Hi, our dealers keep asking for an automatic doner cutter for busy kebab shops that can't find trained cutters. It should stand on a low table, turn and roast the cone in front of five gas burners, slice it by itself and keep the cut meat warm at about 65 °C. We expect to sell 150 a year. It's a professional machine at a middling price: reliability and easy repair by a dealer come first, but cost still counts. We're a stainless catering-equipment shop. There's no money for moulds or press tools, and our mill can't take a whole machine frame.

Cones weigh up to 120 kg and are up to 450 mm across and 750 mm high. It has to cut them down to an 80 mm core, and at most 60 mm at the foot may be left for hand cutting. Slices should be 1 to 8 mm, set without tools, and a full-height cut may take 5 seconds. Each burner needs its own control and flame-failure cut-off. Gas is propane at 50 mbar through a G1/2 inlet. The heat must move at least 100 mm nearer or further by hand, and lean by 5 degrees to suit the cone.

Keep it within 800 wide, 1,250 deep and 1,500 high, leads and hose aside. Net mass is 133 kg at most, because that's what the dealers' lift takes. Supply is 230 V single phase, with 400 W for drives and controls in normal cutting; warming the meat may have its own plug. The blade must stop within a second of an emergency stop or of its cover coming off, and nothing may drop when the power fails. With a full cone it must not tip at a 10 degree lean. Meat pan, spit and blade cover come off for washing without tools. If the electronics die on a Friday night, the shop must still be able to turn and cut the meat by hand.

**Design reasoning**

## What the cone asks for

A full cone weighs 120 × 9.81 = 1,180 N. It turns slowly, so its weight goes straight down into one bearing set. The knife must travel about 700 mm up and down, and about 190 mm inward as the cone shrinks from 450 to 80 mm. I allow 20 N of feed force at the blade. Heat, fat and water set the layout more than strength does.

## Where the knife's column stands

| Choice | Taken | Alternative | Why it loses |
|---|---|---|---|
| Column | left of the spit | in front of it | cone radius 225 + gap 12 + head 228 + column 172 = 637 mm forward; with 671 mm behind for the leaning cooker and gas inlet, 1,308 mm exceeds 1,250 |
| Electrics | upright cabinet behind the column | under the deck | they would lie below the water bath and the fat |
| Blade | 200 mm disc | reciprocating knife | its shaking mass would hang on a long arm |
| Depth sensing | plate that rides on the meat | camera | smoke and fat cover the lens |
| Vertical drive | ball screw | toothed belt | a brake on the motor cannot hold the head if the belt breaks |

The column slides fore and aft, the arm slides up and down it, and the cooker stands behind the spit. The cone's axis lies 134 mm inside the nearest line between two feet.

## Two axes and their margins

**Approach.** Two size 15 rails, 147 mm apart in height, carry the column over 205 mm. A 16 × 5 ball screw at 80 mm/s turns at 960 rpm. The rated 600 N needs 600 × 0.005 / (2π × 0.9) = 0.53 N m, from a stepper of 1.9 N m holding torque. The axis is level and needs no brake.

**Stroke.** A 0.6 N m servo on a 10 mm lead gives 2π × 0.6 × 0.9 / 0.010 = 339 N. Arm and head weigh an estimated 11 kg, or 108 N. Held against the screw, that is 0.17 N m, and the power-off brake has 1 N m.

Taking all 108 N at the knife, 388 mm from the rail seats, gives 42 N m. Carriages 68 mm apart on two rails then see 42 / 0.068 / 2 = 309 N each. At the arm's narrow root, a 36 × 50 mm box of 2 mm sheet, the bending stress is 108 × 342 / 4,600 = 8 MPa.

The base frame is too large for the mill. So the wall that carries the approach rails has its seats milled while loose, and is welded in afterwards. The seats must then be measured again; if the weld pulls them out of line, the wall has to be bolted in instead. The narrower column frame is milled after welding. Ball nuts and end blocks float 0.75 mm each way on their screws and are tightened where the rails put them.

## Cutting one slice, not two

The blade leans 12°, so its lower edge meets the meat first. At 2,000 rpm the edge runs at 21 m/s. A 0.64 N m motor gives 6.4 N at the rim continuously and 19 N at its peak; meat trials must confirm that.

The feeler hangs under the blade. It cuts at half its 32° swing, so it reports both too shallow and too deep a cut. A 12-bit reader resolves 0.09°, or 0.04 mm at the knee. The whole cutting unit slides along its spindle by a knurled screw, from 0.5 to 10 mm ahead of the feeler.

## Turning 120 kg, and letting go of it

The hub runs in a 30203 taper roller bearing with a 6003 below. The spit stands on one 8 mm ball and is turned by two 10 mm balls at 16 mm radius. To bring the cone, ½ × 120 × 0.225² = 3.0 kg m², to 60°/s in half a second takes 6.4 N m. The feed force adds up to 4.5 N m. A stepper through a 50:1 worm gives 20 N m.

A worm cannot be turned backwards by hand. So the hub's cap can be turned 90°, which lets the drive balls sink away under the spit. The top of the spit runs in a bush that lifts off after one wing screw is loosened.

## Heat on one side, electronics on the other

Five radiants, 172 mm apart, cover heights from 282 to 1,098 mm; the meat lies between 324 and 1,074. Each has a tap with a flame-failure valve and a 0.8 mm jet. At 50 mbar propane leaves at about 72 m/s; with a discharge factor of 0.8 that gives about 2.6 kW.

The cooker slides 117 mm in ten detents and leans back 8° on two links. A torsion tube shares the tilt screw's load between them. The cabinet is only 76 mm from the cooker's left side. It has its own fan and filter, and a folded strip beside the column's slot helps keep out heat and fat.

## What each family is made of

| Pieces | Material | Process and what it asks |
|---|---|---|
| Frame, shells, trays, cooker | stainless 304 | laser and brake; reliefs at bends, clinch nuts in thin sheet |
| Spine, post, carrier bars | 304 tube | sawn and welded |
| Hub, spit foot, gas bosses | 304 | turned; the gas bosses weld to their tube |
| Spindle, knurled screws | stainless 303 | turned; free-cutting for threads |
| Ball screw, hub and spindle housings, nut block, the column's drive and top plates | aluminium 6061-T6 | turned, sawn or laser-cut; bearing seats bored |
| Knife | stainless 420 | laser-cut, hardened, ground |
| Scraper | acetal | laser-cut; set 0.1 mm from the blade |
| Gear plate | galvanised steel | laser-cut; dry inside the cabinet |

At 150 a year none of this needs moulds or press tools. Rails, screws, motors, reducer, radiants, taps, drivers and supplies are bought.

## Cables, and what happens when power goes

The column's and the arm's cables lie in two energy chains. The 8 mm motor cable bends at 60 mm radius, 7.5 diameters; the 7 mm knife cable at 38 mm, 5.4 diameters. That is tight for a cable that flexes at every stroke: it must be of a type rated for such a bend, or the arm's chain needs a larger radius. The stop button and the cover switch act through a safety relay, not the controller. The stroke brake also sets if the servo driver trips or 48 V is lost.

## Building and servicing it

Weld the base, then fit the approach axis and the column. Add the arm, cutting head and spit drive, then lower in the wired cabinet. The cooker is built and leak-tested apart; its back comes off with screws to reach the gas train. The arm's hatch comes down with its fan and circuit board on it.

## Check against the brief

| Target | Verdict |
|---|---|
| Cone 450 × 750 mm | met: 456 mm plate, 781 mm up to the top socket |
| 120 kg | to be tested: wear where the centre ball bears on soft 304; if it dents, foot and hub need hardened seats |
| 80 mm core | met: 69 mm at the thinnest slice |
| 60 mm left at the foot | met: 47 mm |
| Slices 1 to 8 mm | range met, 0.5 to 10 mm; evenness to be tested |
| Full cut in 5 s | to be tested in meat; 742 mm at 250 mm/s is 3 s |
| Burner control, gas supply | each has a flame-failure tap, G1/2 fitted; gas approval to be tested |
| Heat 100 mm, 5° | met: 117 mm, 8° |
| 800 × 1,250 × 1,500 mm | met without the screen: about 693 × 1,136 × 1,321, cooker right back and leaning. The screen must fit into the 107 mm of width and 114 mm of depth that are left |
| 133 kg | missed: base and cabinet 74 + column 33 + arm 11 + cooker 26 + spit 9 = 153 kg, estimated. Question to the buyer: may the cooker and spit be lifted separately, leaving 153 − 26 − 9 = 118 kg plus the additions below? If not, at least 20 kg plus the additions must come out of the frame |
| 230 V single phase, 400 W | supply met: one 230 V plug for the robot, one for the water bath. Power to be tested: all drives at their rated output give 286 W, or 409 W at 70 % efficiency, plus controls; normal cutting should need less |
| Blade stops in 1 s | to be tested: 2 × 48 J / (1.3 N m × 209 rad/s) = 0.35 s |
| Nothing drops | brake has six times the holding torque; to be tested |
| No tipping at 10° | to be tested; the cone alone gives atan(134 / 699) = 10.9° |
| Washing without tools | met for pan, spit and blade cover: the pan lifts out once the loose fat hood is off, one wing screw releases the spit's top and two thumb screws the cover; the blade needs a spanner |
| Work by hand | missed: freeing the spit needs a hex key, and an arm that stops halfway is held by its brake in front of the meat. The stroke screw must take a hand crank that springs off when let go, kept on the machine with the hex key; with the robot's plug pulled, it turns against the brake with about 1 + 0.17 = 1.2 N m. The crank's seat on the screw, its spring and its way in through the column's top have to be worked out, and the brake's wear has to be tested |
| Meat at 65 °C | to be tested: 500 W water bath, thermostat to 90 °C |
| Reliability, dealer repair | not shown: the life of rails, ball screws, bearings and chain cables has to be worked out, and the usual repairs tried by a dealer |
| Cost | not costed; bought parts and shop hours must be priced before release |

The weak spots come from my trade-offs, and stay open. The mass comes from plate and welded sections that need no press tools. The cooker's slim links may yield at about 200 N on its top, an estimate to be tested. Holding when someone leans on the hot cooker is missed: links, bolts, studs and the slide's two carriages have to be worked out together, and strengthened. The blade's lowest 38 mm is bare so that it can cut, and needs a risk assessment. Guarding is missed: a hinged screen must keep hands away; opened, it must stop knife and axes through a safety relay of its own, and leave the spit turning for hand cutting. Its frame, hinges and switch have to be worked out round the moving arm and the pan's rim. Whether it also needs a lock, one that opens without power, follows from the blade's stopping time. Cabinet temperature beside the cooker must be measured.

The model below has no screen, stronger links or crank yet. I won't release it until all three are in and the lift question is answered.

design.py (build123d, millimetres) builds the pieces and their assembly, and ends with product, the parts list, where each made piece names the folder of its shop programs. Its other words: bodies: what moves as one, the first standing still; joins: how the copies of a body hold; joints: a tree, each at 0 in the pose drawn; stops: copies that meet at the end of a range; couples: gears, screws, belts and cables; followers: pushed along until they touch; springs: their two ends; cables: drawn only; order: each copy with the way it comes from, and how far; show: about six seconds of the product at work; carries: the load of its use; yearly: how many are made in a year; spec: the ratings, loads, sizes and flows of such a product; drives: what moves each axis; tools: tool points with their payload; unit: two parts of one bought reducer or screw. Part 1 of 7:

FILE: design.py
"""Doner robot: five gas radiants, a driven spit and a 200 mm disc knife on two linear axes.

The origin is on the floor under the spit. One-off plate and sheet pieces are drawn from that datum (those of the
cutting head from the knife's centre); turned, repeated and bought pieces lie about their own axes.
"""
import math
from dataclasses import dataclass

from build123d import *


X, Y, Z = Vector(1, 0, 0), Vector(0, 1, 0), Vector(0, 0, 1)
PITCH = {3: 0.5, 4: 0.7, 5: 0.8, 6: 1, 8: 1.25, 10: 1.5}  # ISO metric coarse
CLEARANCE = {3: 3.4, 4: 4.5, 5: 5.5, 6: 6.6, 8: 9, 10: 11}  # ISO 273, medium
CLINCH_NUT = {3: (6.3, 1.5, 4.2), 4: (7.9, 2, 5.4), 5: (8.7, 2, 6.4)}  # self-clinching: body, height, shank
THIN, SKIN, SHEET, STOUT, WEB, PLATE = 1, 1.2, 1.5, 2, 3, 8  # gauges
COVER_PLAY, FACING = 0.5, 2  # a side, where a folded cover slides on; stock on a face that is milled after welding

# ---- Travels
X_TRAVEL, Y_TRAVEL = 205, 780
SLICE, SLICE_MIN, SLICE_MAX = 3, 0.5, 10  # the knife's edge ahead of the feeler
SENSOR_GAP = 0.8  # from the axes' inductive switches to the stainless saddle and carriage
FEELER_LEAN, COOKER_TILT, TAP_TURN, TAP_PUSH, DRAWER_TRAVEL = 16, 8, 160, 4, 280
FEELER_SWING = 2 * FEELER_LEAN  # it cuts at half its swing; its knee gives way 6 mm before that and 7 mm beyond
DETENT_PITCH, DETENTS_AHEAD, DETENTS_BEHIND = 13, 8, 1  # the cooker's settings
COOKER_AHEAD, COOKER_BEHIND = DETENTS_AHEAD * DETENT_PITCH, DETENTS_BEHIND * DETENT_PITCH

# ---- Base
BASE_Z = 26
DECK = BASE_Z + PLATE
BASE_FRONT, BASE_BACK, BASE_LEFT, BASE_RIGHT, BASE_TAIL = -272, 394, -428, 198, 74
FEET = [(-392, -250), (-392, 360), (58, 414), (165, -150)]
X_WALL_X, X_WALL_T, X_WALL_FRONT, X_WALL_BACK = -259, 10, -299, 130  # carries the X rails
HOOD_TOP, HOOD_KNEE, HOOD_NOSE, HOOD_LEFT, HOOD_RIGHT, HOOD_LIP = 255, 214, 205, -287, -229, -175
TRAY_WALL_X, CROSS_WALL_Y = -200, -44  # the faces that carry the water bath; the X nut and its block pass 4 from the tray wall
LEDGE_X = -195
POST, POST_WALL, POST_AT, POST_TOP = 40, 4, (-235, 374), 1165
BRACE_X, BRACE_T, BRACE_TOP = -247, 4, 130
STAND_PLACES, STAND_REACH = ((-92, 178, 0), (54, 178, -24)), 182  # x, y and turn of the drip tray's stands

# ---- Size 15 profile rails
RAIL_W, RAIL_H, RAIL_PITCH, RAIL_SINK, BLOCK_H, BLOCK_L, BLOCK_W, BLOCK_HOLES = 15, 15, 60, 5.3, 28, 61.4, 34, 26
X_RAIL_L, X_RAIL_Y, X_RAIL_ZS, X_BLOCK_YS = 412, -87, (75, 222), (-258, -120)
Y_RAIL_L, Y_RAIL_Z, Y_RAIL_YS, Y_BLOCK_ZS = 920, 692, (-224, -156), (1052, 1120)
SEAT_DEEP, X_SEAT_W, Y_SEAT_W = 0.8, 16, 20  # each pair of seats is milled in one set-up; the first rail lies against its seat's flank
X_SEAT = X_WALL_X + SEAT_DEEP
X_SEAT_ZS = (X_RAIL_ZS[0] + (X_SEAT_W - RAIL_W) / 2, X_RAIL_ZS[1])
Y_SEAT_YS = (Y_RAIL_YS[0] - (Y_SEAT_W - RAIL_W) / 2, Y_RAIL_YS[1] + (Y_SEAT_W - RAIL_W) / 2 - 0.5)
COOKER_RAIL_L, COOKER_RAIL_Y, COOKER_RAIL_XS, COOKER_BLOCK_Y = 210, 290, (-120, 30), 345

# ---- Ball screw drives, measured along the screw from its shoulder
X_SCREW_AT, X_SCREW_L, X_LEAD = (-228, 134, 165), 420, 5
Y_SCREW_AT, Y_SCREW_L, Y_LEAD = (-329, -266, 224), 923, 10
X_NUT_Y, Y_NUT_Z = -130, 1086  # where the nuts' flanges seat
NUT_D, NUT_BORE, NUT_PCD, NUT_FLANGE, NUT_BLOCK_T, NUT_BLOCK_H, NUT_PLATE_T = 28, 29.6, 38, 10, 30, 50, 10
# Nuts and end blocks float 0.75 on their screws. The nut is tightened next to the fixed bearing, then the end block with the nut next to it.
FLOAT_HOLE, FLOAT_SEAT, WASHER_T = 5.5, (12, 4), 0.8
SUPPORT_PILOT, SUPPORT_D, SUPPORT_PCD, STANDOFF_L = 34, 52, 43, 65
NEMA, NEMA_HOLES, NEMA_PILOT = 56.4, 47.14, 38.1  # NEMA 23 flange
MOTOR_FACE = -PLATE / 2 - STANDOFF_L
END_BLOCK, END_BLOCK_HOLES, END_BORE = (36, 44, 15), (24, 34), 26

# ---- Column
COL_LEFT, COL_RIGHT, COL_FRONT, COL_BACK, COL_BOTTOM, COL_TOP, COL_CHAMFER = -430, -298, -301, -129, 38, 1168, 12
COL_WING, COL_WING_Z = [(-250, COL_BACK), (-232, -196), (-248, -212)], 275  # the strip beside the slot
SLOT_EDGE = -222
SPINE, SPINE_Y, SPINE_BOTTOM, SHELL_BAR_T = (40, 100, 4), -190, 52, 4
SPINE_SPLICE = 180
SPINE_LEFT = COL_LEFT + 2 * SHEET
SPINE_RIGHT, SPINE_TOP = SPINE_LEFT + SPINE[0], COL_TOP - 2 * PLATE
Y_SEAT = SPINE_RIGHT - SEAT_DEEP
SADDLE_X, SADDLE_T, SADDLE_BACK = X_SEAT - BLOCK_H, 10, -95
SADDLE_LEFT = SADDLE_X - SADDLE_T
SHELF_TOP = Y_SCREW_AT[2] - PLATE / 2
CARRIAGE_X = Y_SEAT + BLOCK_H + PLATE  # the face that takes the arm
BUFFER_AT, BUFFER_Z, BUFFER_POST_D = (-297, -166), 270, 12
TONGUE_W, TONGUE_REACH = 20, 8  # the shelf's tongue lies in the saddle and carries the buffer's post
COLUMN_CABLE_AT = (-338, -152)
X_COVER_LEFT, X_COVER_RIGHT, X_COVER_TOP, X_COVER_BACK = -396, -300, 222, 112
X_FAN_AT, FILTER_DISC = (-8, 130), 4
POD_FRONT, POD_TOP, POD_BOTTOM, POD_SHOULDER, POD_FACE = -355, 821, 623, -322, (635, 790)
PANEL_X, SCREEN_Z, KEYPAD_Z, STOP_AT = (COL_LEFT + COL_RIGHT) / 2, 712, 837, (-392, 160)
SCREEN, SCREEN_CUT, SCREEN_DEEP = (104, 130), (93, 119), 45

# ---- Arm and feeler
ARM_FRONT, ARM_BACK, ARM_TOP, ARM_BOTTOM, ARM_SKIRT, ARM_END, ARM_CHEEK, ARM_REAR = -335, -275, 1143, 1093, 1087, 127, -125, -232
ROOT_T, CHEEK_T, END_T, ARM_TAB_ZS = 10, 6, 4, (1129, 1137)
ARM_ROOT = CARRIAGE_X + ROOT_T
ARM_FRONT_LINE = [(ARM_ROOT, -196), (-294, -196), (-294, -263), (-164, ARM_FRONT), (ARM_END, ARM_FRONT)]
ARM_REAR_LINE = [(ARM_ROOT, -160), (-278, -160), (-256, -218), (ARM_CHEEK - CHEEK_T, ARM_REAR)]
ARM_FAN_AT, ARM_CABLE_AT, HEAD_CABLE_AT, COVER_LEAD_AT = (-198, -266), (-318, 1125), (25, 1125), (-66, -292)
FEELER_Y, FEELER_Z, FEELER_LEFT, FEELER_RIGHT = -249, 1107, -113, 120
FEELER_FACE, FEELER_KNEE, FEELER_SKID = 2, -26, (-8, -31)  # from the pivot, pressed right back
FEELER_SPIGOT, FEELER_PEG_L, FEELER_SPACER, FEELER_BORE = 5.5, 12, 8, 13.02  # the bore is 13 G7
FEELER_PEG, FEELER_STOP_R, FEELER_PIN_D, FEELER_HEEL = 13, 15, 5, 32  # radii of peg and rest stop, their size, and the reach of the ears' heels
LEVER_X, LEVER_W, LEVER_LEAN, LEVER_R = -119, 10, 8, 22
SPRING_X, ANCHOR_D, ANCHOR_SPAN = -111, 4, 24  # the feeler's tension spring is hooked into the necks of two pins
SPRING_L, SPRING_STRETCH, SPRING_D, SPRING_WIRE = ANCHOR_SPAN - ANCHOR_D, 6, 5.5, 0.6
ARM_BOARD, ARM_BOARD_AT, ARM_BOARD_LIFT, ARM_BOARD_HOLES = (46, 24, 1.6), (-247, -253), 8, [(-19, 0), (19, 0)]
ARM_BOARD_PLUGS = {"cabinet": (-4.5, 6), "fan": (10.5, 6), "cover": (-6.5, -6), "reader": (7.5, -6)}
PIN_TRAVEL, PIN_GUIDE, PIN_SPRING_L, PIN_SPRING_FREE, PIN_SPRING_D, PIN_SPRING_WIRE = 10, 12, 26, 35.5, 8.4, 1

# ---- Cutting head: x across, y along the spindle toward the meat, z up the blade
KNIFE_AT, KNIFE_LEAN, KNIFE_D = (0, -258, 1211), 12, 200
KNIFE_T, KNIFE_BEVEL, KNIFE_LAND, KNIFE_BORE, KNIFE_PEG_R = 2, 6, 0.05, 12, 10
GUARD_Y, GUARD_TOP, GUARD_BOTTOM, GUARD_HALF, COVER_Y = -8, 98, -62, 102.8, 6
COVER_HALF = GUARD_HALF + COVER_PLAY + SKIN
COVER_KNEE, COVER_LIP_Y = -30, 2.4  # the lip is folded toward the blade, clear of the cut face
SEAT_HALF, SEAT_FRONT, SEAT_FLOOR, SEAT_T, SLIDE_PLAY = 47, -162, -86, 4, 0.3
CHEEK_OUT = SEAT_HALF + SLIDE_PLAY + WEB
NOSE_Y, HEAD_TOP, HEAD_BOTTOM, NOSE_Z, NOSE_TOP_Y, HOOD_HEM = -190, 70, -56, 16, -161, -20
GUIDES, HOOD_KNOBS, COVER_KNOB, COVER_PEG = [(-146, -43), (-34, -30)], [(-147, 16), (-42, 10)], (-21, 85), (-18, -46)
ADJUSTER_Z, LOCK_Z, ADJUSTER_LEAD = -40, -14, 1
SPINDLE_FRONT, SPINDLE_BACK, SPINDLE_PCD, KNIFE_MOTOR_PCD = GUARD_Y - STOUT, -80, 39, 60
SCRAPER_Z, SCRAPER_T, SCRAPER_SINK, SCRAPER_GAP, SCRAPER_PAD_T = -50, 4, 0.6, 0.1, 2.5  # its screws set the gap against the pad
SCRAPER_Y = -KNIFE_T - SCRAPER_GAP
COUPLING_L, COUPLING_SCREW, SPINDLE_FLATS, NUT_SHIM = 26, 5, 24, 2
COUPLING_GAP = 0.5  # between the coupling and the motor's pilot
COVER_SWITCH_AT, COVER_SWITCH_L = (-18.5, -15), 30

# ---- Spit
BRIDGE_TOP, BRIDGE_T, BRIDGE_X, REDUCER_PCD, WORM_OFFSET, SPIT_RATIO = 123, 5, (-70, 56), 65, 30, 50  # size 030 worm reducer
REDUCER_Z = BRIDGE_TOP - BRIDGE_T - 28
HUB_END, HUB_WASHER = REDUCER_Z - 31.3, (6.4, 18, 1.6)
HUB_D, HUB_TOP, CAP_T, BALL_R, DRIVE_BALL, CENTRE_BALL = 52, 192, 7, 16, 10, 8
BALL_LIP, BALL_LAND, FOOT_CUP, FOOT_LEAD = 0.5, 0.3, 7.5, 3  # the cap's mouths are narrower than their balls by the lip
BALL_POCKET = 12.8  # a bare 118 degree cone, in which a drive ball sinks 3
FOOT_D, FOOT_FLOOR, FOOT_TOP, CARRIER_Z, CARRIER_D, CARRIER_T = 60, 199.5, 215, 316, 185, 5
MEAT_PLATE_D, SPIT_TURN, BLADE, BLADE_TOP, TIP_L = 456, 15, (10, 30), 1090, 38
SOCKET_Z, SOCKET_D, SLEEVE_D, SLEEVE_TOP, WING_SCREW_Z = 1105, 18, 30, 1208, 1198
SOCKET_BUSH = (10, 12, 15)
BRACKET_Z = POST_TOP + PLATE

# ---- Trays
BATH_RIGHT, BATH_FRONT, BATH_FLOOR, BATH_TOP = 185, -398, 84, 172
PAN_HALF, PAN_FRONT, PAN_BACK, PAN_TOP, RIM_HALF, RIM_FRONT, RIM_TOP, RIM_LEFT_END = 182, -380, -52, 180, 240, -452, 205, -306
BEARER, BEARER_YS, RUNNER, RUNNER_YS = 15, (-320, -110), 20, (-255, -90)
PAN_FLOOR = BATH_FLOOR + SKIN + BEARER
LID_HALF, LID_FRONT, LID_BACK, LID_TOP, LID_EDGE = 170, -352, -54, 165, 10
DRIP_Z, DRIP_FRONT, DRIP_BACK, DRIP_RIM = 174, -66, 378, 200
DRAWER_LEFT, DRAWER_FACE, DRAWER_FRONT, DRAWER_BACK, DRAWER_TOP = -168, 205, -336, -52, 113
DRAWER_FLOOR = DECK + RUNNER
HANDLE_YS, HANDLE_Z, THERMOSTAT_AT, BATH_PLUG_AT, HEATER_Z = (-222, -132), 75, (-298, 78), (-80, 72), 70
DRAIN_AT, OVERFLOW_AT, BAFFLE_X, DRAWER_STOP_AT = (-140, -368), (-348, 160), 138, (170, 45)
BULB_AT, BULB_POCKET, BULB_LEAF, CAPILLARY_AT = (32, -300), (8, 1, 50), 0.8, (-272, 63)

# ---- Cabinet
CAB_LEFT, CAB_RIGHT, CAB_FRONT, CAB_BACK, CAB_TOP, DOOR_DEEP = -409, -255, 106, 394, 1012, 20
DOOR_X = CAB_LEFT - 1 - DOOR_DEEP
CAB_LIP, CAB_HEADER, CAB_TOE, DOOR_SEAL, SEAL_SQUEEZE = 16, 24, (118, 138, 22), 8, 2  # the door's lands, the front foot and the seal
CAB_LUG_Y, CAB_LUG_T, LEDGE_UPSTAND, VENT_AT = 116, 10, 290, (-318, 920)
HINGE_AT, HINGE_ZS, LOCK_Y, LOCK_ZS, DOOR_LAMP_Z = (CAB_LEFT - 0.5, CAB_BACK + 5), (100, 940), 146, (292, 900), 368
FILTER_AT, FILTER = (275, 296), (128, 182, 12)
GEAR_X = CAB_RIGHT - SKIN - 12 - STOUT  # the gear plate's face
DIN_Z, DRIVER_YS, DRIVER_Z, KNIFE_DRIVER_AT, DRIVE_SUPPLY_AT, LOGIC_SUPPLY_AT = 305, (150, 215, 280), 720, (310, 570), (195, 500), (310, 440)
DRIVE_SUPPLY, RESISTOR_AT = (115, 240, 41, 250), (332, DRIVER_Z)  # width, height, depth and the span of its screws
BOARD, BOARD_AT, BOARD_LIFT = (200, 130, 1.6), (240, 880), 8
BOARD_HOLES = [(u, v) for u in (-95, 0, 95) for v in (-60, 60)]
MAINS_AT, DOOR_EARTH_AT = (-330, 300), (350, 500)

# ---- Cable ways
GROMMET, LEDGE_CABLE_AT, SCREEN_CABLE_AT, SPINE_CABLE_Z, X_SWITCH_CABLE_Z = 20, (170, 80), (PANEL_X - 24, SCREEN_Z - 40), 130, 70
BRACE_CABLES_AT = (LEDGE_CABLE_AT, (240, X_SWITCH_CABLE_Z))
LOOM_X, LOOM_Y, LOOM_Z, LOOM_SLOT, LOOM_HALF, LOOM_PLATE_Y = -350, 134, 332, (64, 11), 42, 78
# Energy chains: width and height inside, width and height outside; then their end brackets' cheeks, screws and length
X_CHAIN, X_CHAIN_END, X_CHAIN_R, X_CHAIN_Z = (63, 17, 76, 24), (9, 4, 30), 60, 248
Y_CHAIN, Y_CHAIN_END, Y_CHAIN_R, Y_CHAIN_X, Y_CHAIN_Z = (15, 10, 22, 15), (6, 3, 22), 38, -321, 1065
LOOP_ZS, X_CHAIN_YS = (X_CHAIN_Z, X_CHAIN_Z - 2 * X_CHAIN_R), (X_COVER_BACK + X_TRAVEL / 2, X_COVER_BACK)  # the fixed end, then the moving one
Y_CHAIN_ZS, Y_CHAIN_YS = (Y_CHAIN_Z - Y_TRAVEL / 2, Y_CHAIN_Z), [COL_BACK - SHEET - Y_CHAIN[3] / 2 - k * 2 * Y_CHAIN_R for k in (0, 1)]
HANGER_AT, HANGER_REACH, HANGER_W = (-298, COL_BACK - SHEET, 730), 12, 68
GRIP_HOLE, TAB_Z, KNIFE_CABLE, SIGNAL_CABLE, LEAD = 10, 1099, 7, 6, 3
KEYPAD_TAIL_AT, KEYPAD_SOCKET = (PANEL_X - 14, KEYPAD_Z + 14), (22, 14, 8)

# ---- Cooker
COOK_LEFT, COOK_RIGHT, COOK_FACE, COOK_BACK, COOK_BOTTOM, COOK_TOP, COOK_MOUTH = -179, 232, 364, 522, 210, 1135.5, 99
FLANK_MID, FLANK_HALF = (192, 392), 40  # the slanted flank with the taps, at 45 degrees
BURNERS, BURNER_PITCH, BURNER_Z, TAP_Z = 5, 172, 1048, 1056
BURNER, PLAQUE, PLAQUE_DROP, THERMOCOUPLE_AT = (222, 170), (182, 128), 14, (70, 62)
TAP_DEEP, MANIFOLD_S, MANIFOLD_D, MANIFOLD_WALL, MANIFOLD_R, MANIFOLD_Z = 18.5, 44, 22, 3, 44, (335, 1116)
BOSS_S, BOSS_HOLE, UNION, GASKET, GASKET_SQUEEZE, INLET_D, INLET_FLATS = 21, 12.5, 12, (6, 10.8, 1.5), 0.25, 28, 24
FEED_D, FEED_R, FEED_DROP, JET_X, JET_D = 8, 20, 66, 108, 0.8  # the jet passes 2.6 kW of propane at 50 mbar
VENTURI_X, JET_SEAT_T, JET_THREAD, JET_NUT = 72, 3, 10, (14, 5)  # the venturi's mouth, and the stirrup before it that seats the jet
PIVOT, TILT_SLOT_Z, TILT_KNOB_AT, TILT_PAD_Y, TILT_NUT_Y = (478, 384), 232, (203, 267), 455, 431
TILT_BALL, TILT_NECK, TILT_FORK_GAP = 8, 5, 7.1  # the screw's ball lies between pad and fork
TILT_FORK_T, TILT_PAD_REACH, TILT_BRACKET_T, LINK_TIE, LINK_TIE_AT, FLOOR_GAP = 5, 16, 4, (30, 2), (475, 332), (440, 494)
TILT_BEND_W, TILT_RELIEF_S, TILT_EAR_S = 48, 32, 40  # the tilt bracket's bend, and how far along the flank its reliefs start and its ears end
LINK_T, LINK_NECK, STUD_OFFSET, BOLT_SEAT = 8, 20, 9, (14, 4)
LINK_XS = (COOK_LEFT + 2, COOK_RIGHT - 2 - LINK_T)
BAR, BAR_Z, BAR_FRONT, BAR_BACK = 25, 89, -121, 396
SHOE_T, GUSSET_T, STUD_PAD = 4, 12, (28, 46, 6)
STUD_D, STUD_Y, STUD_TOP, STUD_XS = 18, 342, 138, (LINK_XS[0] + LINK_T + STUD_OFFSET, LINK_XS[1] - STUD_OFFSET)
WING_BOTTOM, WING_TOP, WING_AXES = 300, COOK_TOP - 2.7, ((-132, 353), (121, 353))
PLUNGER_AT, PLUNGER_EAR_X, DETENT_BALL, DETENT_HOLE = (-18, BAR_Z + BAR / 2), BASE_RIGHT + 2, 10, 6


# ======================================================================================================== features
def place(at, up=Z, across=None):
    """A frame at a point, its z along up."""
    return Location(Plane(origin=Vector(at), x_dir=across, z_dir=Vector(up)))


def along(frame, z):
    return frame * Pos(0, 0, z)


def ring(pcd, count=4, start=45):
    return [(pcd / 2 * math.cos(math.radians(start + 360 / count * k)), pcd / 2 * math.sin(math.radians(start + 360 / count * k))) for k in range(count)]


def grid(w, h, u=0, v=0):
    return [(u + a * w / 2, v + b * h / 2) for a in (-1, 1) for b in (-1, 1)]


def row(count, pitch, middle=0):
    return [middle + (k - (count - 1) / 2) * pitch for k in range(count)]


def at_x(x, points):
    return [(x, *p) for p in points]


def at_y(y, points):
    return [(p[0], y, *p[1:]) for p in points]


def at_z(z, points):
    return [(*p[:2], z, *p[2:]) for p in points]


def rect(u0, u1, v0, v1, *radius):
    return [(u0, v0, *radius), (u1, v0, *radius), (u1, v1, *radius), (u0, v1, *radius)]


def plane_x(x):
    """Sketch in (y, z); it extrudes toward +x."""
    return Plane.YZ.offset(x)


def plane_y(y):
    """Sketch in (x, z); it extrudes toward -y."""
    return Plane.XZ.offset(-y)


def plane_z(z):
    return Plane.XY.offset(z)


def outline(corners):
    """A polygon in the open sketch; a third number rounds that corner."""
    face = Face(Wire.make_polygon([c[:2] for c in corners]))
    for corner in corners:
        if len(corner) > 2:
            face = face.fillet_2d(corner[2], [face.vertices().sort_by_distance((*corner[:2], 0))[0]])
    add(face)


def slab(plane, corners, thickness, mode=Mode.ADD):
    """Sketches a polygon and extrudes it."""
    with BuildSketch(plane) as sketch:
        outline(corners)
    extrude(sketch.sketch, amount=thickness, dir=plane.z_dir, mode=mode)


def slots(plane, centres, length, width, depth, angle=0):
    with BuildSketch(plane) as sketch:
        with Locations(*centres):
            SlotOverall(length, width, rotation=angle)
    extrude(sketch.sketch, amount=depth, dir=plane.z_dir, mode=Mode.SUBTRACT)


def block(x0, x1, y0, y1, z0, z1, mode=Mode.ADD):
    with Locations((x0, y0, z0)):
        Box(x1 - x0, y1 - y0, z1 - z0, align=(Align.MIN,) * 3, mode=mode)


def rod(spots, way, d, length, mode=Mode.ADD):
    """A cylinder from each spot along way."""
    with Locations(*[place(s, way) for s in spots]):
        Cylinder(d / 2, length, align=(Align.CENTER, Align.CENTER, Align.MIN), mode=mode)


def drill_point(spots, way, d):
    """The cone that a drill's 118 degree point leaves."""
    with Locations(*[place(s, way) for s in spots]):
        Cone(d / 2, 0, d / 2 / math.tan(math.radians(59)), align=(Align.CENTER, Align.CENTER, Align.MIN), mode=Mode.SUBTRACT)


def drill(spots, way, d, depth, point=False):
    """A hole from each spot along way; point: blind, with the drill's point."""
    rod(spots, way, d, depth, Mode.SUBTRACT)
    if point:
        drill_point([Vector(s) + way * depth for s in spots], way, d)


def tap_blind(spots, way, d, depth):
    drill(spots, way, d, depth)
    drill(spots, way, d - PITCH[d], depth + 2 * PITCH[d], point=True)


def turn(*corners):
    """Revolves a half section about z. A corner is (diameter, z) or (diameter, z, chamfer)."""
    ring_ = [Vector(c[0] / 2, c[1]) for c in corners]
    points = []
    for k, corner in enumerate(corners):
        here, sides = ring_[k], (ring_[k - 1], ring_[(k + 1) % len(ring_)])
        points += [here + (side - here).normalized() * corner[2] for side in sides] if len(corner) > 2 else [here]
    with BuildSketch(Plane.XZ) as section:
        outline([(p.X, p.Y) for p in points])
    revolve(section.sketch, axis=Axis.Z)


def hexagon(z, across_flats, height, mode=Mode.ADD):
    with BuildSketch(plane_z(z)) as sketch:
        RegularPolygon(across_flats / 2, 6, major_radius=False)
    extrude(sketch.sketch, amount=height, mode=mode)


def flats(across, z0, z1):
    """Two spanner flats, square to y."""
    for y in (across / 2, -1.5 * across):
        block(-across, across, y, y + across, z0, z1, Mode.SUBTRACT)


def box_tube(plane, w, h, wall, length):
    with BuildSketch(plane) as sketch:
        RectangleRounded(w, h, 2 * wall)
        RectangleRounded(w - 2 * wall, h - 2 * wall, wall, mode=Mode.SUBTRACT)
    extrude(sketch.sketch, amount=length)


def walls(line, z0, z1):
    """Upright faces along a line in plan."""
    return [[(*a, z0), (*b, z0), (*b, z1), (*a, z1)] for a, b in zip(line, line[1:])]


def strip(line, way):
    """Faces that a line in space sweeps along way."""
    moved = [tuple(Vector(p) + way) for p in line]
    return [[line[k], line[k + 1], moved[k + 1], moved[k]] for k in range(len(line) - 1)]


def inset(corners, distances):
    """Moves each side of a counter-clockwise polygon inward by its distance; side k runs from corner k.
    Where a bend ends in a straight edge, a relief is notched."""
    points, count = [], len(corners)
    for k, corner in enumerate(corners):
        here = Vector(*corner[:2])
        u, v = (here - Vector(*corners[k - 1][:2])).normalized(), (Vector(*corners[(k + 1) % count][:2]) - here).normalized()
        a, b, sine = distances[k - 1], distances[k], u.cross(v).Z
        if abs(sine) > 1e-6:
            moved = [(here + (v * a - u * b) / sine, corner[2:])]
        else:
            notch, deep = (u if a > b else -u) * min(max(a, b), 2), max(a, b)
            moved = [(here + Z.cross(u) * deep + notch, ()), (here + Z.cross(u) * min(a, b) + notch, ())][::1 if a > b else -1] if a != b else []
        points += [(p.X, p.Y, *radius) for p, radius in moved]
    return points


def fold(t, inward, *faces):
    """Folded sheet, t thick, inside radius t. The faces are those of one skin, drawn to sharp corners; the metal lies on
    the inward side of the first. Each later face is bent from the first earlier one that it shares an edge with; other
    shared edges are open corners, which are welded."""
    def sides(face):
        return [(tuple(round(c, 3) for c in a[:3]), tuple(round(c, 3) for c in b[:3])) for a, b in zip(face, face[1:] + face[:1])]

    def normal(face):
        points = [Vector(*p[:3]) for p in face]
        return sum((a.cross(b) for a, b in zip(points, points[1:] + points[:1])), Vector()).normalized()

    faces, parents = [list(face) for face in faces], {}
    if normal(faces[0]).dot(Vector(inward)) < 0:
        faces[0].reverse()
    for k in range(1, len(faces)):
        parents[k] = next(j for j in range(k) if any(s in sides(faces[j]) or s[::-1] in sides(faces[j]) for s in sides(faces[k])))
        if set(sides(faces[k])) & set(sides(faces[parents[k]])):
            faces[k].reverse()
    normals, trims, bends = [normal(face) for face in faces], [[0] * len(face) for face in faces], []
    for k in range(1, len(faces)):
        for j in range(k):
            for i, (a, b) in enumerate(sides(faces[j])):
                if (b, a) in sides(faces[k]):
                    a_, way = Vector(*faces[j][i][:3]), (Vector(*faces[j][(i + 1) % len(faces[j])][:3]) - Vector(*faces[j][i][:3])).normalized()
                    angle = math.atan2(normals[k].cross(normals[j]).dot(way), normals[k].dot(normals[j]))
                    radius = 2 * t if angle > 0 else t
                    back = radius * math.tan(abs(angle) / 2) if parents[k] == j else t * math.tan(abs(angle) / 2) + 0.1
                    trims[j][i] = trims[k][sides(faces[k]).index((b, a))] = back
                    if parents[k] == j:
                        bends.append((j, k, a_, way, angle, radius, back, (Vector(b) - Vector(a)).length))
    flats = []
    for face, up, trim in zip(faces, normals, trims):
        plane = Plane(Vector(*face[0][:3]), x_dir=Vector(*face[1][:3]) - Vector(*face[0][:3]), z_dir=up)
        corners = inset([(*tuple(plane.to_local_coords(Vector(*p[:3])))[:2], *p[3:]) for p in face], trim)
        flats.append([plane.from_local_coords(Vector(*c[:2])) for c in corners])
        slab(plane, corners, t)
    for j, k, start, way, angle, radius, back, length in bends:
        first, last = 0, length
        for f, sense in ((j, 1), (k, -1)):
            into = normals[f].cross(way) * sense
            ends = [[(p - start).dot(way) for p in pair] for pair in zip(flats[f], flats[f][1:] + flats[f][:1]) if all(abs((p - start).dot(into) - back) < 1e-4 for p in pair)]
            ends = max(ends, key=lambda e: min(max(e), length) - max(min(e), 0))
            first, last = max(first, min(ends)), min(last, max(ends))
        root = start + normals[j].cross(way) * back
        section = Face(Wire.make_polygon([root + way * first, root + way * last, root + way * last + normals[j] * t, root + way * first + normals[j] * t]))
        revolve(section, axis=Axis(root + normals[j] * math.copysign(radius, angle), way * -math.copysign(1, angle)), revolution_arc=math.degrees(abs(angle)))


def tray(t, inward, floor, rise, open_sides=()):
    """A floor with a wall, rise high, on each side."""
    fold(t, inward, floor, *[strip([floor[k][:3], floor[(k + 1) % len(floor)][:3]], Vector(inward) * rise)[0] for k in range(len(floor)) if k not in open_sides])


def bare_board(size, spots):
    w, h, t = size
    with BuildPart() as board:
        slab(Plane.XY, rect(-w / 2, w / 2, -h / 2, h / 2), t)
        drill(at_z(0, spots), Z, 3.2, t)
    return board.part


def thread(d, start, end, male=False, pitch=None):
    return {"male": male, "d": d, "pitch": pitch or PITCH[d], "from": list(start), "to": list(end)}


SCREW_SETS = []


@dataclass
class Screws:
    """A set of like screws: spots under their heads, and the way that they are driven. Sets of one name are numbered through."""
    name: str
    standard: str
    d: float
    length: float
    way: Vector
    spots: list
    frame: Location = Location()

    def __post_init__(self):
        self.first = 1 + sum(len(s.spots) for s in SCREW_SETS if s.name == self.name)
        SCREW_SETS.append(self)

    @property
    def places(self):
        return [self.frame * place(s, -self.way) for s in self.spots]

    @property
    def names(self):
        return [f"{self.name}-{self.first + k}" for k in range(len(self.spots))]


def clinched(name, s, grip, sheet, pick=slice(None)):
    """Self-clinching nuts for these screws, pressed into the last sheet's far face, grip under the heads."""
    return Screws(name, CLINCH, s.d, sheet, -s.way, [tuple(Vector(p) + s.way * grip) for p in s.spots[pick]], s.frame)


def washers(name, *sets):
    """A washer under each head of these sets."""
    return [Screws(name, WASHER, s.d, WASHER_T, s.way, [tuple(Vector(p) + s.way * WASHER_T) for p in s.spots], s.frame) for s in sets]


def clear(*sets):
    """Clearance holes for these screws, countersunk where they need it; for clinch nuts, the shank's hole."""
    for s in sets:
        drill(s.spots, s.way, s.d + 0.2 if s.standard == RIVET else CLINCH_NUT[s.d][2] if s.standard == CLINCH else CLEARANCE[s.d], s.length)
        if s.standard == "ISO10642":
            with Locations(*[place(spot, s.way) for spot in s.spots]):
                Cone(1.12 * s.d, 0, 1.12 * s.d, align=(Align.CENTER, Align.CENTER, Align.MIN), mode=Mode.SUBTRACT)


def tap(*sets, blind=False):
    for s in sets:
        if blind:
            tap_blind(s.spots, s.way, s.d, s.length + 2 * PITCH[s.d])
        else:
            drill(s.spots, s.way, s.d, s.length + 8)


# ================================================================================================ frames and screws
HEAD = Pos(KNIFE_AT) * Rot(KNIFE_LEAN, 0, 0)
SPINDLE = HEAD * place((0, 0, 0), Y, X)
X_DRIVE, Y_DRIVE = place(X_SCREW_AT, -Y, X), place(Y_SCREW_AT, Z, X)
X_NUT, Y_NUT = place((X_SCREW_AT[0], X_NUT_Y, X_SCREW_AT[2]), Y, Z), place((*Y_SCREW_AT[:2], Y_NUT_Z), Z, Y)
FEELER = place((ARM_CHEEK, FEELER_Y, FEELER_Z), X, Y)
FEELER_REST = Pos(0, FEELER_Y, FEELER_Z) * Rot(FEELER_SWING, 0, 0)
FEELER_PEG_AT = (FEELER_REST * Pos(LEVER_X, -FEELER_PEG, 0)).position
SPRING_PIN = place((ARM_END + END_T, FEELER_Y, FEELER_Z), X, Y)
SPIT = Rot(0, 0, SPIT_TURN)
WORM = place((-WORM_OFFSET, 55, REDUCER_Z), -Y, X)
X_CHAIN_ENDS = [place((LOOM_X, y, z - side * X_CHAIN[3] / 2), Z * side, X * side) for side, y, z in zip((-1, 1), X_CHAIN_YS, LOOP_ZS)]
Y_CHAIN_ENDS = [place((Y_CHAIN_X, y + Y_CHAIN[3] / 2, z), -Y, -X) for y, z in zip(Y_CHAIN_YS, Y_CHAIN_ZS)]
ARM_BOARD_FRAME = Pos(*ARM_BOARD_AT, ARM_BOTTOM + ARM_BOARD_LIFT)
FLANK_OUT, FLANK_ALONG = (X - Y).normalized(), (X + Y).normalized()
BURNER_ZS, TAP_ZS = ([z - k * BURNER_PITCH for k in range(BURNERS)] for z in (BURNER_Z, TAP_Z))


def on_flank(s, z, out=0):
    return tuple(Vector(*FLANK_MID, z) + FLANK_ALONG * s + FLANK_OUT * out)


def in_head(y, z):
    """A point of the arm's section, in the head's y and z."""
    return tuple((HEAD.inverse() * Pos(0, y, z)).position)[1:]


def chain_holes(size, end):
    """The two threaded inserts in the cheeks of a chain's end bracket."""
    return [(x, -end[2] / 2) for x in row(2, size[0] + end[0])]


def chain_screws(name, frame, size, end, sheet):
    return Screws(name, BUTTON, end[1], 8, frame.z_axis.direction, [tuple((frame * Pos(*p, -sheet)).position) for p in chain_holes(size, end)])


def rail_holes(length, middle=0):
    return row(int((length - 12) // RAIL_PITCH) + 1, RAIL_PITCH, middle)


TAPS = [place(on_flank(0, z), FLANK_OUT, FLANK_ALONG) for z in TAP_ZS]
MANIFOLD_AT, FEED_AT = on_flank(MANIFOLD_S, 0, -TAP_DEEP)[:2], on_flank(0, 0, -TAP_DEEP)[:2]
CAP, BUTTON, SUNK, HEX, PAN, GRUB, RIVET, CLINCH, WASHER = "ISO4762", "ISO7380", "ISO10642", "ISO4017", "ISO7045", "ISO4026", "RIVET", "CLINCH", "ISO7089"
RAIL_SEAT = RAIL_H - RAIL_SINK
SX, SZ = X_SCREW_AT[0], X_SCREW_AT[2]

# Every fixing screw, the shaft nuts, the pivot screws, the cover switch and the detent plunger are set with a removable, food-grade thread lock.
X_RAIL_SCREWS = Screws("X rail screw", CAP, 4, 16, X, at_x(X_SEAT - RAIL_SEAT, [(y, z) for z in X_RAIL_ZS for y in rail_holes(X_RAIL_L, X_RAIL_Y)]))
X_BLOCK_SCREWS = Screws("Saddle screw", SUNK, 4, 14, X, at_x(SADDLE_LEFT, [p for z in X_RAIL_ZS for y in X_BLOCK_YS for p in grid(BLOCK_HOLES, BLOCK_HOLES, y, z)]))
X_NUT_BLOCK_SCREWS = Screws("Nut block screw", SUNK, 6, 25, X, at_x(SADDLE_LEFT, grid(16, 30, X_NUT_Y + NUT_BLOCK_T / 2, SZ)))
X_NUT_SCREWS = Screws("Ball nut screw", CAP, 4, 20, Y, at_y(X_NUT_Y - NUT_FLANGE - WASHER_T, [(SX + u, SZ + v) for u, v in ring(NUT_PCD)]))
X_SUPPORT_SCREWS = Screws("X support screw", CAP, 4, 20, -Y, at_y(X_SCREW_AT[1] + 19, [(SX + u, SZ + v) for u, v in ring(SUPPORT_PCD, 4, 0)]))
X_MOTOR_SCREWS = Screws("Axis motor screw", CAP, 5, 12, -Y, at_y(X_SCREW_AT[1] - MOTOR_FACE + 5, grid(NEMA_HOLES, NEMA_HOLES, SX, SZ)))
X_END_SCREWS = Screws("End block screw", BUTTON, 4, 12, Y, at_y(X_WALL_FRONT - WEB - WASHER_T, grid(*END_BLOCK_HOLES, SX, SZ)))
FRONT_LUG_SCREWS = Screws("Front wall screw", BUTTON, 5, 8, Y, [(-266, X_WALL_FRONT - WEB, 62)])
FRONT_WALL_SCREWS = Screws("Front wall edge screw", BUTTON, 5, 12, Y, at_y(X_WALL_FRONT - WEB, [(X_WALL_X + X_WALL_T / 2, z) for z in (130, 196)]))
LEDGE_SCREWS = Screws("Ledge screw", BUTTON, 5, 8, -Z, at_z(DECK + SHEET, [(LEDGE_X + 14, y) for y in (140, 290)]))
Y_RAIL_SCREWS = Screws("Y rail screw", CAP, 4, 16, -X, at_x(Y_SEAT + RAIL_SEAT, [(y, z) for y in Y_RAIL_YS for z in rail_holes(Y_RAIL_L, Y_RAIL_Z)]))
Y_BLOCK_SCREWS = Screws("Carriage screw", SUNK, 4, 12, -X, at_x(CARRIAGE_X, [p for y in Y_RAIL_YS for z in Y_BLOCK_ZS for p in grid(BLOCK_HOLES, BLOCK_HOLES, y, z)]))
Y_NUT_SCREWS = Screws("Ball nut screw", CAP, 4, 20, Z, at_z(Y_NUT_Z - NUT_FLANGE - WASHER_T, [(Y_SCREW_AT[0] + u, Y_SCREW_AT[1] + v) for u, v in ring(NUT_PCD)]))
Y_SUPPORT_SCREWS = Screws("Y support screw", CAP, 4, 20, Z, at_z(Y_SCREW_AT[2] - 19, [(Y_SCREW_AT[0] + u, Y_SCREW_AT[1] + v) for u, v in ring(SUPPORT_PCD, 4, 0)]))
Y_MOTOR_SCREWS = Screws("Axis motor screw", CAP, 5, 12, Z, at_z(Y_SCREW_AT[2] + MOTOR_FACE - 5, grid(NEMA_HOLES, NEMA_HOLES, *Y_SCREW_AT[:2])))
Y_PLATE_SCREWS = Screws("Y plate screw", BUTTON, 6, 16, -Z, at_z(SHELF_TOP + PLATE, grid(24, 30, -325, -205)))
Y_END_SCREWS = Screws("End block screw", BUTTON, 4, 12, -Z, at_z(COL_TOP - FLOAT_SEAT[1] + WASHER_T, grid(*END_BLOCK_HOLES, *Y_SCREW_AT[:2])[1:3]))
TOP_PLATE_SCREWS = Screws("Top plate screw", SUNK, 6, 16, -Z, at_z(COL_TOP, [(SPINE_LEFT + SPINE[0] / 2, y) for y in row(2, 56, SPINE_Y)]))
CAP_SCREWS = Screws("Column cap screw", BUTTON, 4, 8, -Z, at_z(COL_TOP + STOUT, [(-387, -140), (-307, -140), (-419, -186), (-258, -172), (-419, -272), (-404, -291), (-330, -291)]))
CAP_BOLTS = Screws("Column cap bolt", HEX, 6, 8, -Z, at_z(COL_TOP + STOUT, [(-312, -262), (-312, -205)]))
SEAM_SCREWS = Screws("Seam screw", BUTTON, 4, 8, X, at_x(COL_LEFT, [(-152, z) for z in row(8, 152, 603)]))
SHELL_SCREWS = Screws("Shell screw", BUTTON, 4, 6, Y, at_y(COL_FRONT, [(-388, 51), (-315, 51)]))
LIP_SCREWS = Screws("Slot lip screw", BUTTON, 4, 6, -X, at_x(COL_RIGHT, [(-230, z) for z in row(3, 417, 704)]))
X_LID_SCREWS = Screws("X lid screw", BUTTON, 4, 6, X, at_x(X_COVER_LEFT - SKIN, grid(190, 150, -12, 130)))
X_FAN_SCREWS = Screws("X fan screw", BUTTON, 4, 10, X, at_x(X_COVER_LEFT - SKIN, grid(50, 50, *X_FAN_AT)))
POD_TOP_SCREWS = Screws("Pod screw", BUTTON, 4, 6, -Z, at_z(POD_TOP, [(x, COL_FRONT - 11) for x in row(2, 90, PANEL_X)]))
POD_BOTTOM_SCREWS = Screws("Pod screw", BUTTON, 4, 6, Z, at_z(POD_BOTTOM, [(x, COL_FRONT - 11) for x in row(2, 90, PANEL_X)]))
SCREEN_SCREWS = Screws("Screen screw", BUTTON, 4, 8, -Y, at_y(POD_FRONT + SCREEN_DEEP + SHEET, [(x, SCREEN_Z) for x in row(2, 50, PANEL_X)]))
ROOT_SCREWS = Screws("Arm screw", CAP, 6, 16, -X, at_x(ARM_ROOT, [(-226, 1052), (-226, 1078), (-154, 1052), (-154, 1078), (-149, 1120)]))
HATCH_SCREWS = Screws("Hatch screw", BUTTON, 3, 6, Z, at_z(ARM_BOTTOM - SHEET, [(-278, -250), (-231, -280), (-167, -286), (-167, -246)]))
ARM_DRAIN_SCREWS = Screws("Arm drain screw", BUTTON, 3, 4, Z, [(69, ARM_FRONT + 7, ARM_BOTTOM)])
ARM_FAN_SCREWS = Screws("Arm fan screw", BUTTON, 3, 8, Z, at_z(ARM_BOTTOM - SHEET, grid(32, 32, *ARM_FAN_AT)))
ARM_BOARD_SPOTS = [(ARM_BOARD_AT[0] + u, ARM_BOARD_AT[1] + v) for u, v in ARM_BOARD_HOLES]
ARM_STANDOFF_SCREWS = Screws("Arm board screw", BUTTON, 3, 5, Z, at_z(ARM_BOTTOM - SHEET, ARM_BOARD_SPOTS))
ARM_BOARD_SCREWS = Screws("Arm board screw", BUTTON, 3, 5, -Z, at_z(ARM_BOTTOM + ARM_BOARD_LIFT + ARM_BOARD[2], ARM_BOARD_SPOTS))
TIE_CHAIN_SCREWS = chain_screws("X chain screw", X_CHAIN_ENDS[0], X_CHAIN, X_CHAIN_END, STOUT)
LOOM_CHAIN_SCREWS = chain_screws("X chain screw", X_CHAIN_ENDS[1], X_CHAIN, X_CHAIN_END, STOUT)
SHELL_CHAIN_SCREWS = chain_screws("Y chain screw", Y_CHAIN_ENDS[0], Y_CHAIN, Y_CHAIN_END, SHEET)
TAB_CHAIN_SCREWS = chain_screws("Y chain screw", Y_CHAIN_ENDS[1], Y_CHAIN, Y_CHAIN_END, STOUT)
SPINDLE_SCREWS = Screws("Spindle housing screw", BUTTON, 4, 10, -Y, at_y(GUARD_Y, ring(SPINDLE_PCD)), HEAD)
KNIFE_MOTOR_SCREWS = Screws("Knife motor screw", CAP, 4, 12, -Y, at_y(SPINDLE_BACK + 6, ring(KNIFE_MOTOR_PCD)), HEAD)
SCRAPER_SCREWS = Screws("Scraper screw", SUNK, 3, 10, -Y, at_y(SCRAPER_Y - SCRAPER_SINK, [(x, SCRAPER_Z) for x in row(2, 24)]), HEAD)
KEEPER_SCREWS = Screws("Keeper screw", BUTTON, 3, 8, Y, at_y(NOSE_Y, [(x, ADJUSTER_Z - 4) for x in row(2, 32)]), HEAD)
REDUCER_SCREWS = Screws("Reducer screw", CAP, 6, 20, -Z, at_z(BRIDGE_TOP + 7, ring(REDUCER_PCD)))
HUB_END_SCREWS = Screws("Hub end screw", BUTTON, 6, 10, Z, [(0, 0, HUB_END - HUB_WASHER[2])])
SPIT_MOTOR_SCREWS = Screws("Spit motor screw", CAP, 5, 12, Z, at_z(-5, grid(NEMA_HOLES, NEMA_HOLES)), WORM)
BRACKET_BOLTS = Screws("Bracket bolt", HEX, 6, 16, -Z, at_z(BRACKET_Z + PLATE, grid(22, 22, *POST_AT)))

COOKER_RAIL_SCREWS = Screws("Cooker rail screw", CAP, 4, 16, -Z, at_z(DECK + RAIL_SEAT, [(x, y) for x in COOKER_RAIL_XS for y in rail_holes(COOKER_RAIL_L, COOKER_RAIL_Y)]))
SHOE_SCREWS = Screws("Shoe screw", CAP, 4, 8, -Z, at_z(DECK + BLOCK_H + SHOE_T, [p for x in COOKER_RAIL_XS for p in grid(BLOCK_HOLES, BLOCK_HOLES, x, COOKER_BLOCK_Y)]))
LINK_BOLTS = Screws("Cooker bolt", CAP, 8, 12, -Z, at_z(STUD_TOP + LINK_T - BOLT_SEAT[1], [(x, STUD_Y) for x in STUD_XS]))
BURNER_SCREWS = Screws("Radiant screw", BUTTON, 3, 6, Y, at_y(COOK_FACE - 1, [p for z in BURNER_ZS for p in grid(210, 156, 0, z)[1:3]]))
TAP_SCREWS = Screws("Tap screw", BUTTON, 4, 6, -FLANK_OUT, [on_flank(s, z) for z in TAP_ZS for s in row(2, 33)])
TILT_BRACKET_SCREWS = Screws("Tilt bracket screw", BUTTON, 4, 8, -FLANK_OUT, [on_flank(s, z) for s, z in grid(56, 72, 3, TILT_KNOB_AT[1] - 2)])
COOKER_BACK_SCREWS = Screws("Cooker back screw", BUTTON, 3, 6, -Y, at_y(COOK_BACK + SHEET, [(x, z) for x in (COOK_LEFT + 12, COOK_RIGHT - 12) for z in row(4, 270, 665)]))
TOP_RIVETS = Screws("Top rivet", RIVET, 3, 2 * SHEET, -Z, at_z(COOK_TOP + SHEET, [(COOK_LEFT + 10, 400), (COOK_LEFT + 10, 490)]))
CORNER_RIVETS = Screws("Corner rivet", RIVET, 3, 2 * SHEET, -Z, at_z(COOK_TOP + SHEET, [*[on_flank(s, 0, -10)[:2] for s in (-24, 4, 32)], (COOK_RIGHT - 10, 455), (COOK_RIGHT - 10, 490)]))
COOKER_TOP_SCREWS = Screws("Cooker back screw", BUTTON, 3, 6, -Z, at_z(COOK_TOP + SHEET, [(x, COOK_BACK - 10) for x in row(4, 90, 25)]))
APRON_SCREWS = Screws("Apron screw", BUTTON, 3, 6, Y, at_y(COOK_FACE + SHEET - THIN, [(x, 254) for x in row(2, 150)]))
CAB_FOOT_SCREWS = Screws("Cabinet foot screw", BUTTON, 5, 8, -Z, at_z(DECK + SKIN, [(-360, CAB_BACK - 14), (-290, CAB_BACK - 14), (CAB_LEFT + 13, sum(CAB_TOE[:2]) / 2)]))
CAB_LUG_SCREWS = Screws("Cabinet lug screw", BUTTON, 5, 12, -X, at_x(CAB_RIGHT, [(CAB_LUG_Y, z) for z in (267, 282)]))
CAB_POST_SCREWS = Screws("Cabinet post screw", BUTTON, 4, 6, X, at_x(CAB_RIGHT - SKIN, [(POST_AT[1], z) for z in row(3, 340, 630)]))
ROOF_FRONT_SCREWS = Screws("Roof screw", BUTTON, 4, 6, Y, at_y(CAB_FRONT, [(x, CAB_TOP - 12) for x in (-337, -276)]))
ROOF_BACK_SCREWS = Screws("Roof screw", BUTTON, 4, 6, -Y, at_y(CAB_BACK, [(x, CAB_TOP - 12) for x in (-337, -276)]))
GEAR_SPOTS = [(y, z) for y in (196, 317) for z in (358, 968)]
GEAR_WALL_SCREWS = Screws("Standoff screw", BUTTON, 4, 6, -X, at_x(CAB_RIGHT, GEAR_SPOTS))
GEAR_PLATE_SCREWS = Screws("Gear plate screw", BUTTON, 4, 6, X, at_x(GEAR_X, GEAR_SPOTS))
TIE_BAR_SCREWS = Screws("Tie bracket screw", BUTTON, 4, 6, Y, at_y(CAB_FRONT, [(-325, 348), (-325, 378)]))
EARTH_SCREWS = Screws("Earth screw", BUTTON, 4, 12, Y, [(-355, CAB_FRONT, 536)])
DIN_SCREWS = Screws("DIN rail screw", BUTTON, 4, 6, X, at_x(GEAR_X - 1, [(y, DIN_Z) for y in row(2, 190, 240)]))
UNIT_SPOTS = [(y, z) for (y, middle), span in [*[((y, DRIVER_Z), 112) for y in DRIVER_YS], (KNIFE_DRIVER_AT, 112), (RESISTOR_AT, 112), (DRIVE_SUPPLY_AT, DRIVE_SUPPLY[3]), (LOGIC_SUPPLY_AT, 109)] for z in row(2, span, middle)]
UNIT_SCREWS = Screws("Unit screw", BUTTON, 4, 8, X, at_x(GEAR_X - 2, UNIT_SPOTS))
BOARD_SPOTS = [(BOARD_AT[0] + u, BOARD_AT[1] + v) for u, v in BOARD_HOLES]
BOARD_SCREWS = Screws("Board screw", PAN, 3, 6, X, at_x(GEAR_X - BOARD_LIFT - BOARD[2], BOARD_SPOTS))
DOOR_FAN_SCREWS = Screws("Door fan screw", BUTTON, 4, 10, X, at_x(DOOR_X, grid(71.5, 71.5, *FILTER_AT)))
FILTER_SCREWS = Screws("Filter cover screw", BUTTON, 3, 5, X, at_x(DOOR_X - THIN, [(FILTER_AT[0], z) for z in row(2, FILTER[1] + 14, FILTER_AT[1])]))
HANDLE_SCREWS = Screws("Handle screw", BUTTON, 5, 10, X, at_x(DRAWER_FACE - SHEET, [(y, HANDLE_Z) for y in HANDLE_YS]))
THERMOSTAT_SCREWS = Screws("Thermostat screw", BUTTON, 4, 6, -X, at_x(DRAWER_FACE, [(y, THERMOSTAT_AT[1]) for y in row(2, 28, THERMOSTAT_AT[0])]))
HEATER_SCREWS = Screws("Heater screw", BUTTON, 4, 6, Z, at_z(DRAWER_FLOOR, [(x, y) for x in (-110, 120) for y in (-215, -130)]))
DRAWER_EARTH_SCREWS = Screws("Drawer earth screw", BUTTON, 4, 12, Z, [(150, -305, DRAWER_FLOOR)])
TERMINAL_LID_SCREWS = Screws("Terminal box screw", BUTTON, 3, 6, X, at_x(BAFFLE_X - SKIN, [(y, 73) for y in (-250, -90)]))
CLIP_SCREWS = Screws("Terminal box screw", BUTTON, 3, 6, -X, at_x(DRAWER_FACE, [(DRAWER_FRONT + 6, z) for z in (68, 86)]))  # for the leads' clips, which are not drawn
MANIFOLD_SCREWS = Screws("Manifold screw", BUTTON, 5, 8, -Y, at_y(COOK_BACK + SHEET, [(x, MANIFOLD_Z[1]) for x in (158, 186)]))
FLOAT_WASHERS = X_NUT_WASHERS, Y_NUT_WASHERS, X_END_WASHERS, Y_END_WASHERS = washers("Float washer", X_NUT_SCREWS, Y_NUT_SCREWS, X_END_SCREWS, Y_END_SCREWS)
CAP_SET_SCREWS = [Screws("Hub set screw", GRUB, 4, 6, Y * -way, [(0, way * (HUB_D / 2 + 0.5), HUB_TOP - 4)], SPIT) for way in (-1, 1)]
CAM_SCREWS = Screws("Cam screw", BUTTON, 4, 6, -X, at_x(CAB_LEFT + SKIN + 0.2 + STOUT, [(LOCK_Y, z) for z in LOCK_ZS]))

# Fixing screws in thin sheet go into hardened stainless clinch nuts
LIP_NUTS = clinched("Slot lip nut", LIP_SCREWS, SHEET + STOUT, STOUT)
X_LID_NUTS = clinched("X lid nut", X_LID_SCREWS, SKIN + STOUT, STOUT)
POD_TOP_NUTS = clinched("Pod nut", POD_TOP_SCREWS, SKIN + STOUT, STOUT)
POD_BOTTOM_NUTS = clinched("Pod nut", POD_BOTTOM_SCREWS, SKIN + STOUT, STOUT)
HATCH_NUTS = clinched("Hatch nut", HATCH_SCREWS, SHEET + STOUT, STOUT)
SCRAPER_NUTS = clinched("Scraper nut", SCRAPER_SCREWS, SCRAPER_Y - SCRAPER_SINK - SPINDLE_FRONT, STOUT)
LEFT_HOOD_NUTS = Screws("Hood nut", CLINCH, 5, WEB, -X, at_x(WEB - CHEEK_OUT, HOOD_KNOBS), HEAD)
RIGHT_HOOD_NUTS = Screws("Hood nut", CLINCH, 5, WEB, X, at_x(CHEEK_OUT - WEB, HOOD_KNOBS), HEAD)
LEFT_COVER_NUTS = Screws("Cover nut", CLINCH, 5, STOUT, -X, at_x(STOUT - GUARD_HALF, [COVER_KNOB]), HEAD)
RIGHT_COVER_NUTS = Screws("Cover nut", CLINCH, 5, STOUT, X, at_x(GUARD_HALF - STOUT, [COVER_KNOB]), HEAD)
ROOF_FRONT_NUTS = clinched("Roof nut", ROOF_FRONT_SCREWS, SKIN + STOUT, STOUT)
ROOF_BACK_NUTS = clinched("Roof nut", ROOF_BACK_SCREWS, SKIN + STOUT, STOUT)
TIE_BAR_NUTS = clinched("Tie bracket nut", TIE_BAR_SCREWS, SKIN + STOUT, STOUT)
DIN_NUTS = clinched("DIN rail nut", DIN_SCREWS, 1 + STOUT, STOUT)
UNIT_NUTS = clinched("Unit nut", UNIT_SCREWS, 2 + STOUT, STOUT)
BOARD_NUTS = clinched("Board standoff nut", BOARD_SCREWS, BOARD[2] + BOARD_LIFT + STOUT, STOUT)
FILTER_NUTS = clinched("Filter cover nut", FILTER_SCREWS, THIN + SHEET, SHEET)
LEFT_BURNER_NUTS = clinched("Radiant nut", BURNER_SCREWS, 1 + SHEET, SHEET, slice(0, None, 2))
RIGHT_BURNER_NUTS = clinched("Radiant nut", BURNER_SCREWS, 1 + SHEET, SHEET, slice(1, None, 2))
LEFT_BACK_NUTS = clinched("Back nut", COOKER_BACK_SCREWS, 2 * SHEET, SHEET, slice(0, 4))
RIGHT_BACK_NUTS = clinched("Back nut", COOKER_BACK_SCREWS, 2 * SHEET, SHEET, slice(4, 8))
TOP_BACK_NUTS = clinched("Back nut", COOKER_TOP_SCREWS, 2 * SHEET, SHEET)
APRON_NUTS = clinched("Apron nut", APRON_SCREWS, THIN + SHEET, SHEET)
TILT_BRACKET_NUTS = clinched("Tilt bracket nut", TILT_BRACKET_SCREWS, SHEET + TILT_BRACKET_T, TILT_BRACKET_T)
TERMINAL_LID_NUTS = clinched("Terminal box nut", TERMINAL_LID_SCREWS, 2 * SKIN, SKIN)
CLIP_NUTS = clinched("Terminal box nut", CLIP_SCREWS, SHEET, SHEET)


# ============================================================================================================= base
COOKER_STOPS = [(COOKER_RAIL_XS[0] + 13, COOKER_BLOCK_Y + COOKER_BEHIND + BLOCK_L / 2 + 4), (COOKER_RAIL_XS[0] + 13, COOKER_BLOCK_Y - COOKER_AHEAD - BLOCK_L / 2 - 4)]
X_SENSORS_AT, X_LUG_YS, X_LUG_T = ((-280, 118), (SADDLE_BACK + X_TRAVEL, 118)), (X_WALL_FRONT, 121), 5  # home and far end
CARRIAGE_LOW, Y_OVER_PLATE = Y_BLOCK_ZS[0] - 24, 742  # at this stroke the feeler's skid is 9 above the meat plate
Y_SENSOR_ZS = (CARRIAGE_LOW - Y_TRAVEL, CARRIAGE_LOW - Y_OVER_PLATE, 1135)  # bottom, plate and top


def make_base_plate():
    with BuildPart() as plate:
        slab(plane_z(BASE_Z), [(BASE_LEFT, BASE_FRONT, 8), (BASE_RIGHT, BASE_FRONT, 8), (BASE_RIGHT, -40, 20), (BASE_TAIL, 90, 60), (BASE_TAIL, 432, 12), (0, 432, 12), (-40, BASE_BACK + 6, 20), (-200, BASE_BACK + 6), (-206, BASE_BACK), (BASE_LEFT, BASE_BACK, 8)], PLATE)
        for window in (rect(-180, 140, -230, -115, 20), rect(-160, -90, -20, 150, 20), rect(-90, 0, 240, 360, 20), rect(-390, -304, -122, 96, 20)):  # lightening
            slab(plane_z(BASE_Z), window, PLATE, Mode.SUBTRACT)
        drill(at_z(BASE_Z, FEET), Z, 10, PLATE)
        drill(at_z(BASE_Z, COOKER_STOPS), Z, 8, PLATE)
        drill([(0, 0, BASE_Z)], Z, 24, PLATE)  # reaches the hub's end screw
        tap(COOKER_RAIL_SCREWS, LEDGE_SCREWS, CAB_FOOT_SCREWS)
    return plate.part


def make_x_wall():
    """Is milled and tapped on its own, then TIG-welded in short, alternating stitches while its rail holes hold it to a flat jig plate.."""
    with BuildPart() as wall:
        slab(plane_x(X_WALL_X), [(X_WALL_FRONT, DECK), (X_WALL_BACK, DECK), (X_WALL_BACK, HOOD_TOP - SHEET), (X_WALL_FRONT, HOOD_TOP - SHEET)], X_WALL_T)
        slab(plane_x(X_WALL_X), rect(X_NUT_Y - 30, X_NUT_Y + X_TRAVEL + NUT_BLOCK_T + 8, SZ - 29, SZ + 29, 8), X_WALL_T, Mode.SUBTRACT)
        for z in X_SEAT_ZS:
            block(X_WALL_X, X_SEAT, X_WALL_FRONT, X_WALL_BACK, z - X_SEAT_W / 2, z + X_SEAT_W / 2, Mode.SUBTRACT)
        drill(at_x(X_WALL_X, X_SENSORS_AT), X, 8, X_WALL_T)
        tap(X_RAIL_SCREWS)
        tap(FRONT_WALL_SCREWS, blind=True)
    return wall.part


def make_x_lug():
    """Carries an end bumper of the X axis; the front one takes a screw of the front wall, and is welded on its inner side only."""
    x, _, z = FRONT_LUG_SCREWS.spots[0]
    with BuildPart() as lug:
        slab(plane_y(X_LUG_T), rect(-26, 0, -24, 14), X_LUG_T)
        drill([(x - X_WALL_X, 0, z - X_RAIL_ZS[0])], Y, 5, X_LUG_T)
    return lug.part


def drive_seat(frame):
    """The holes for a ball screw's fixed bearing and for its motor's standoffs."""
    for spots, d in (([(0, 0)], SUPPORT_PILOT + 0.3), (ring(SUPPORT_PCD, 4, 0), 4), (grid(NEMA_HOLES, NEMA_HOLES), 5)):
        drill([(frame * Pos(*s, -PLATE / 2)).position for s in spots], frame.z_axis.direction, d, PLATE)
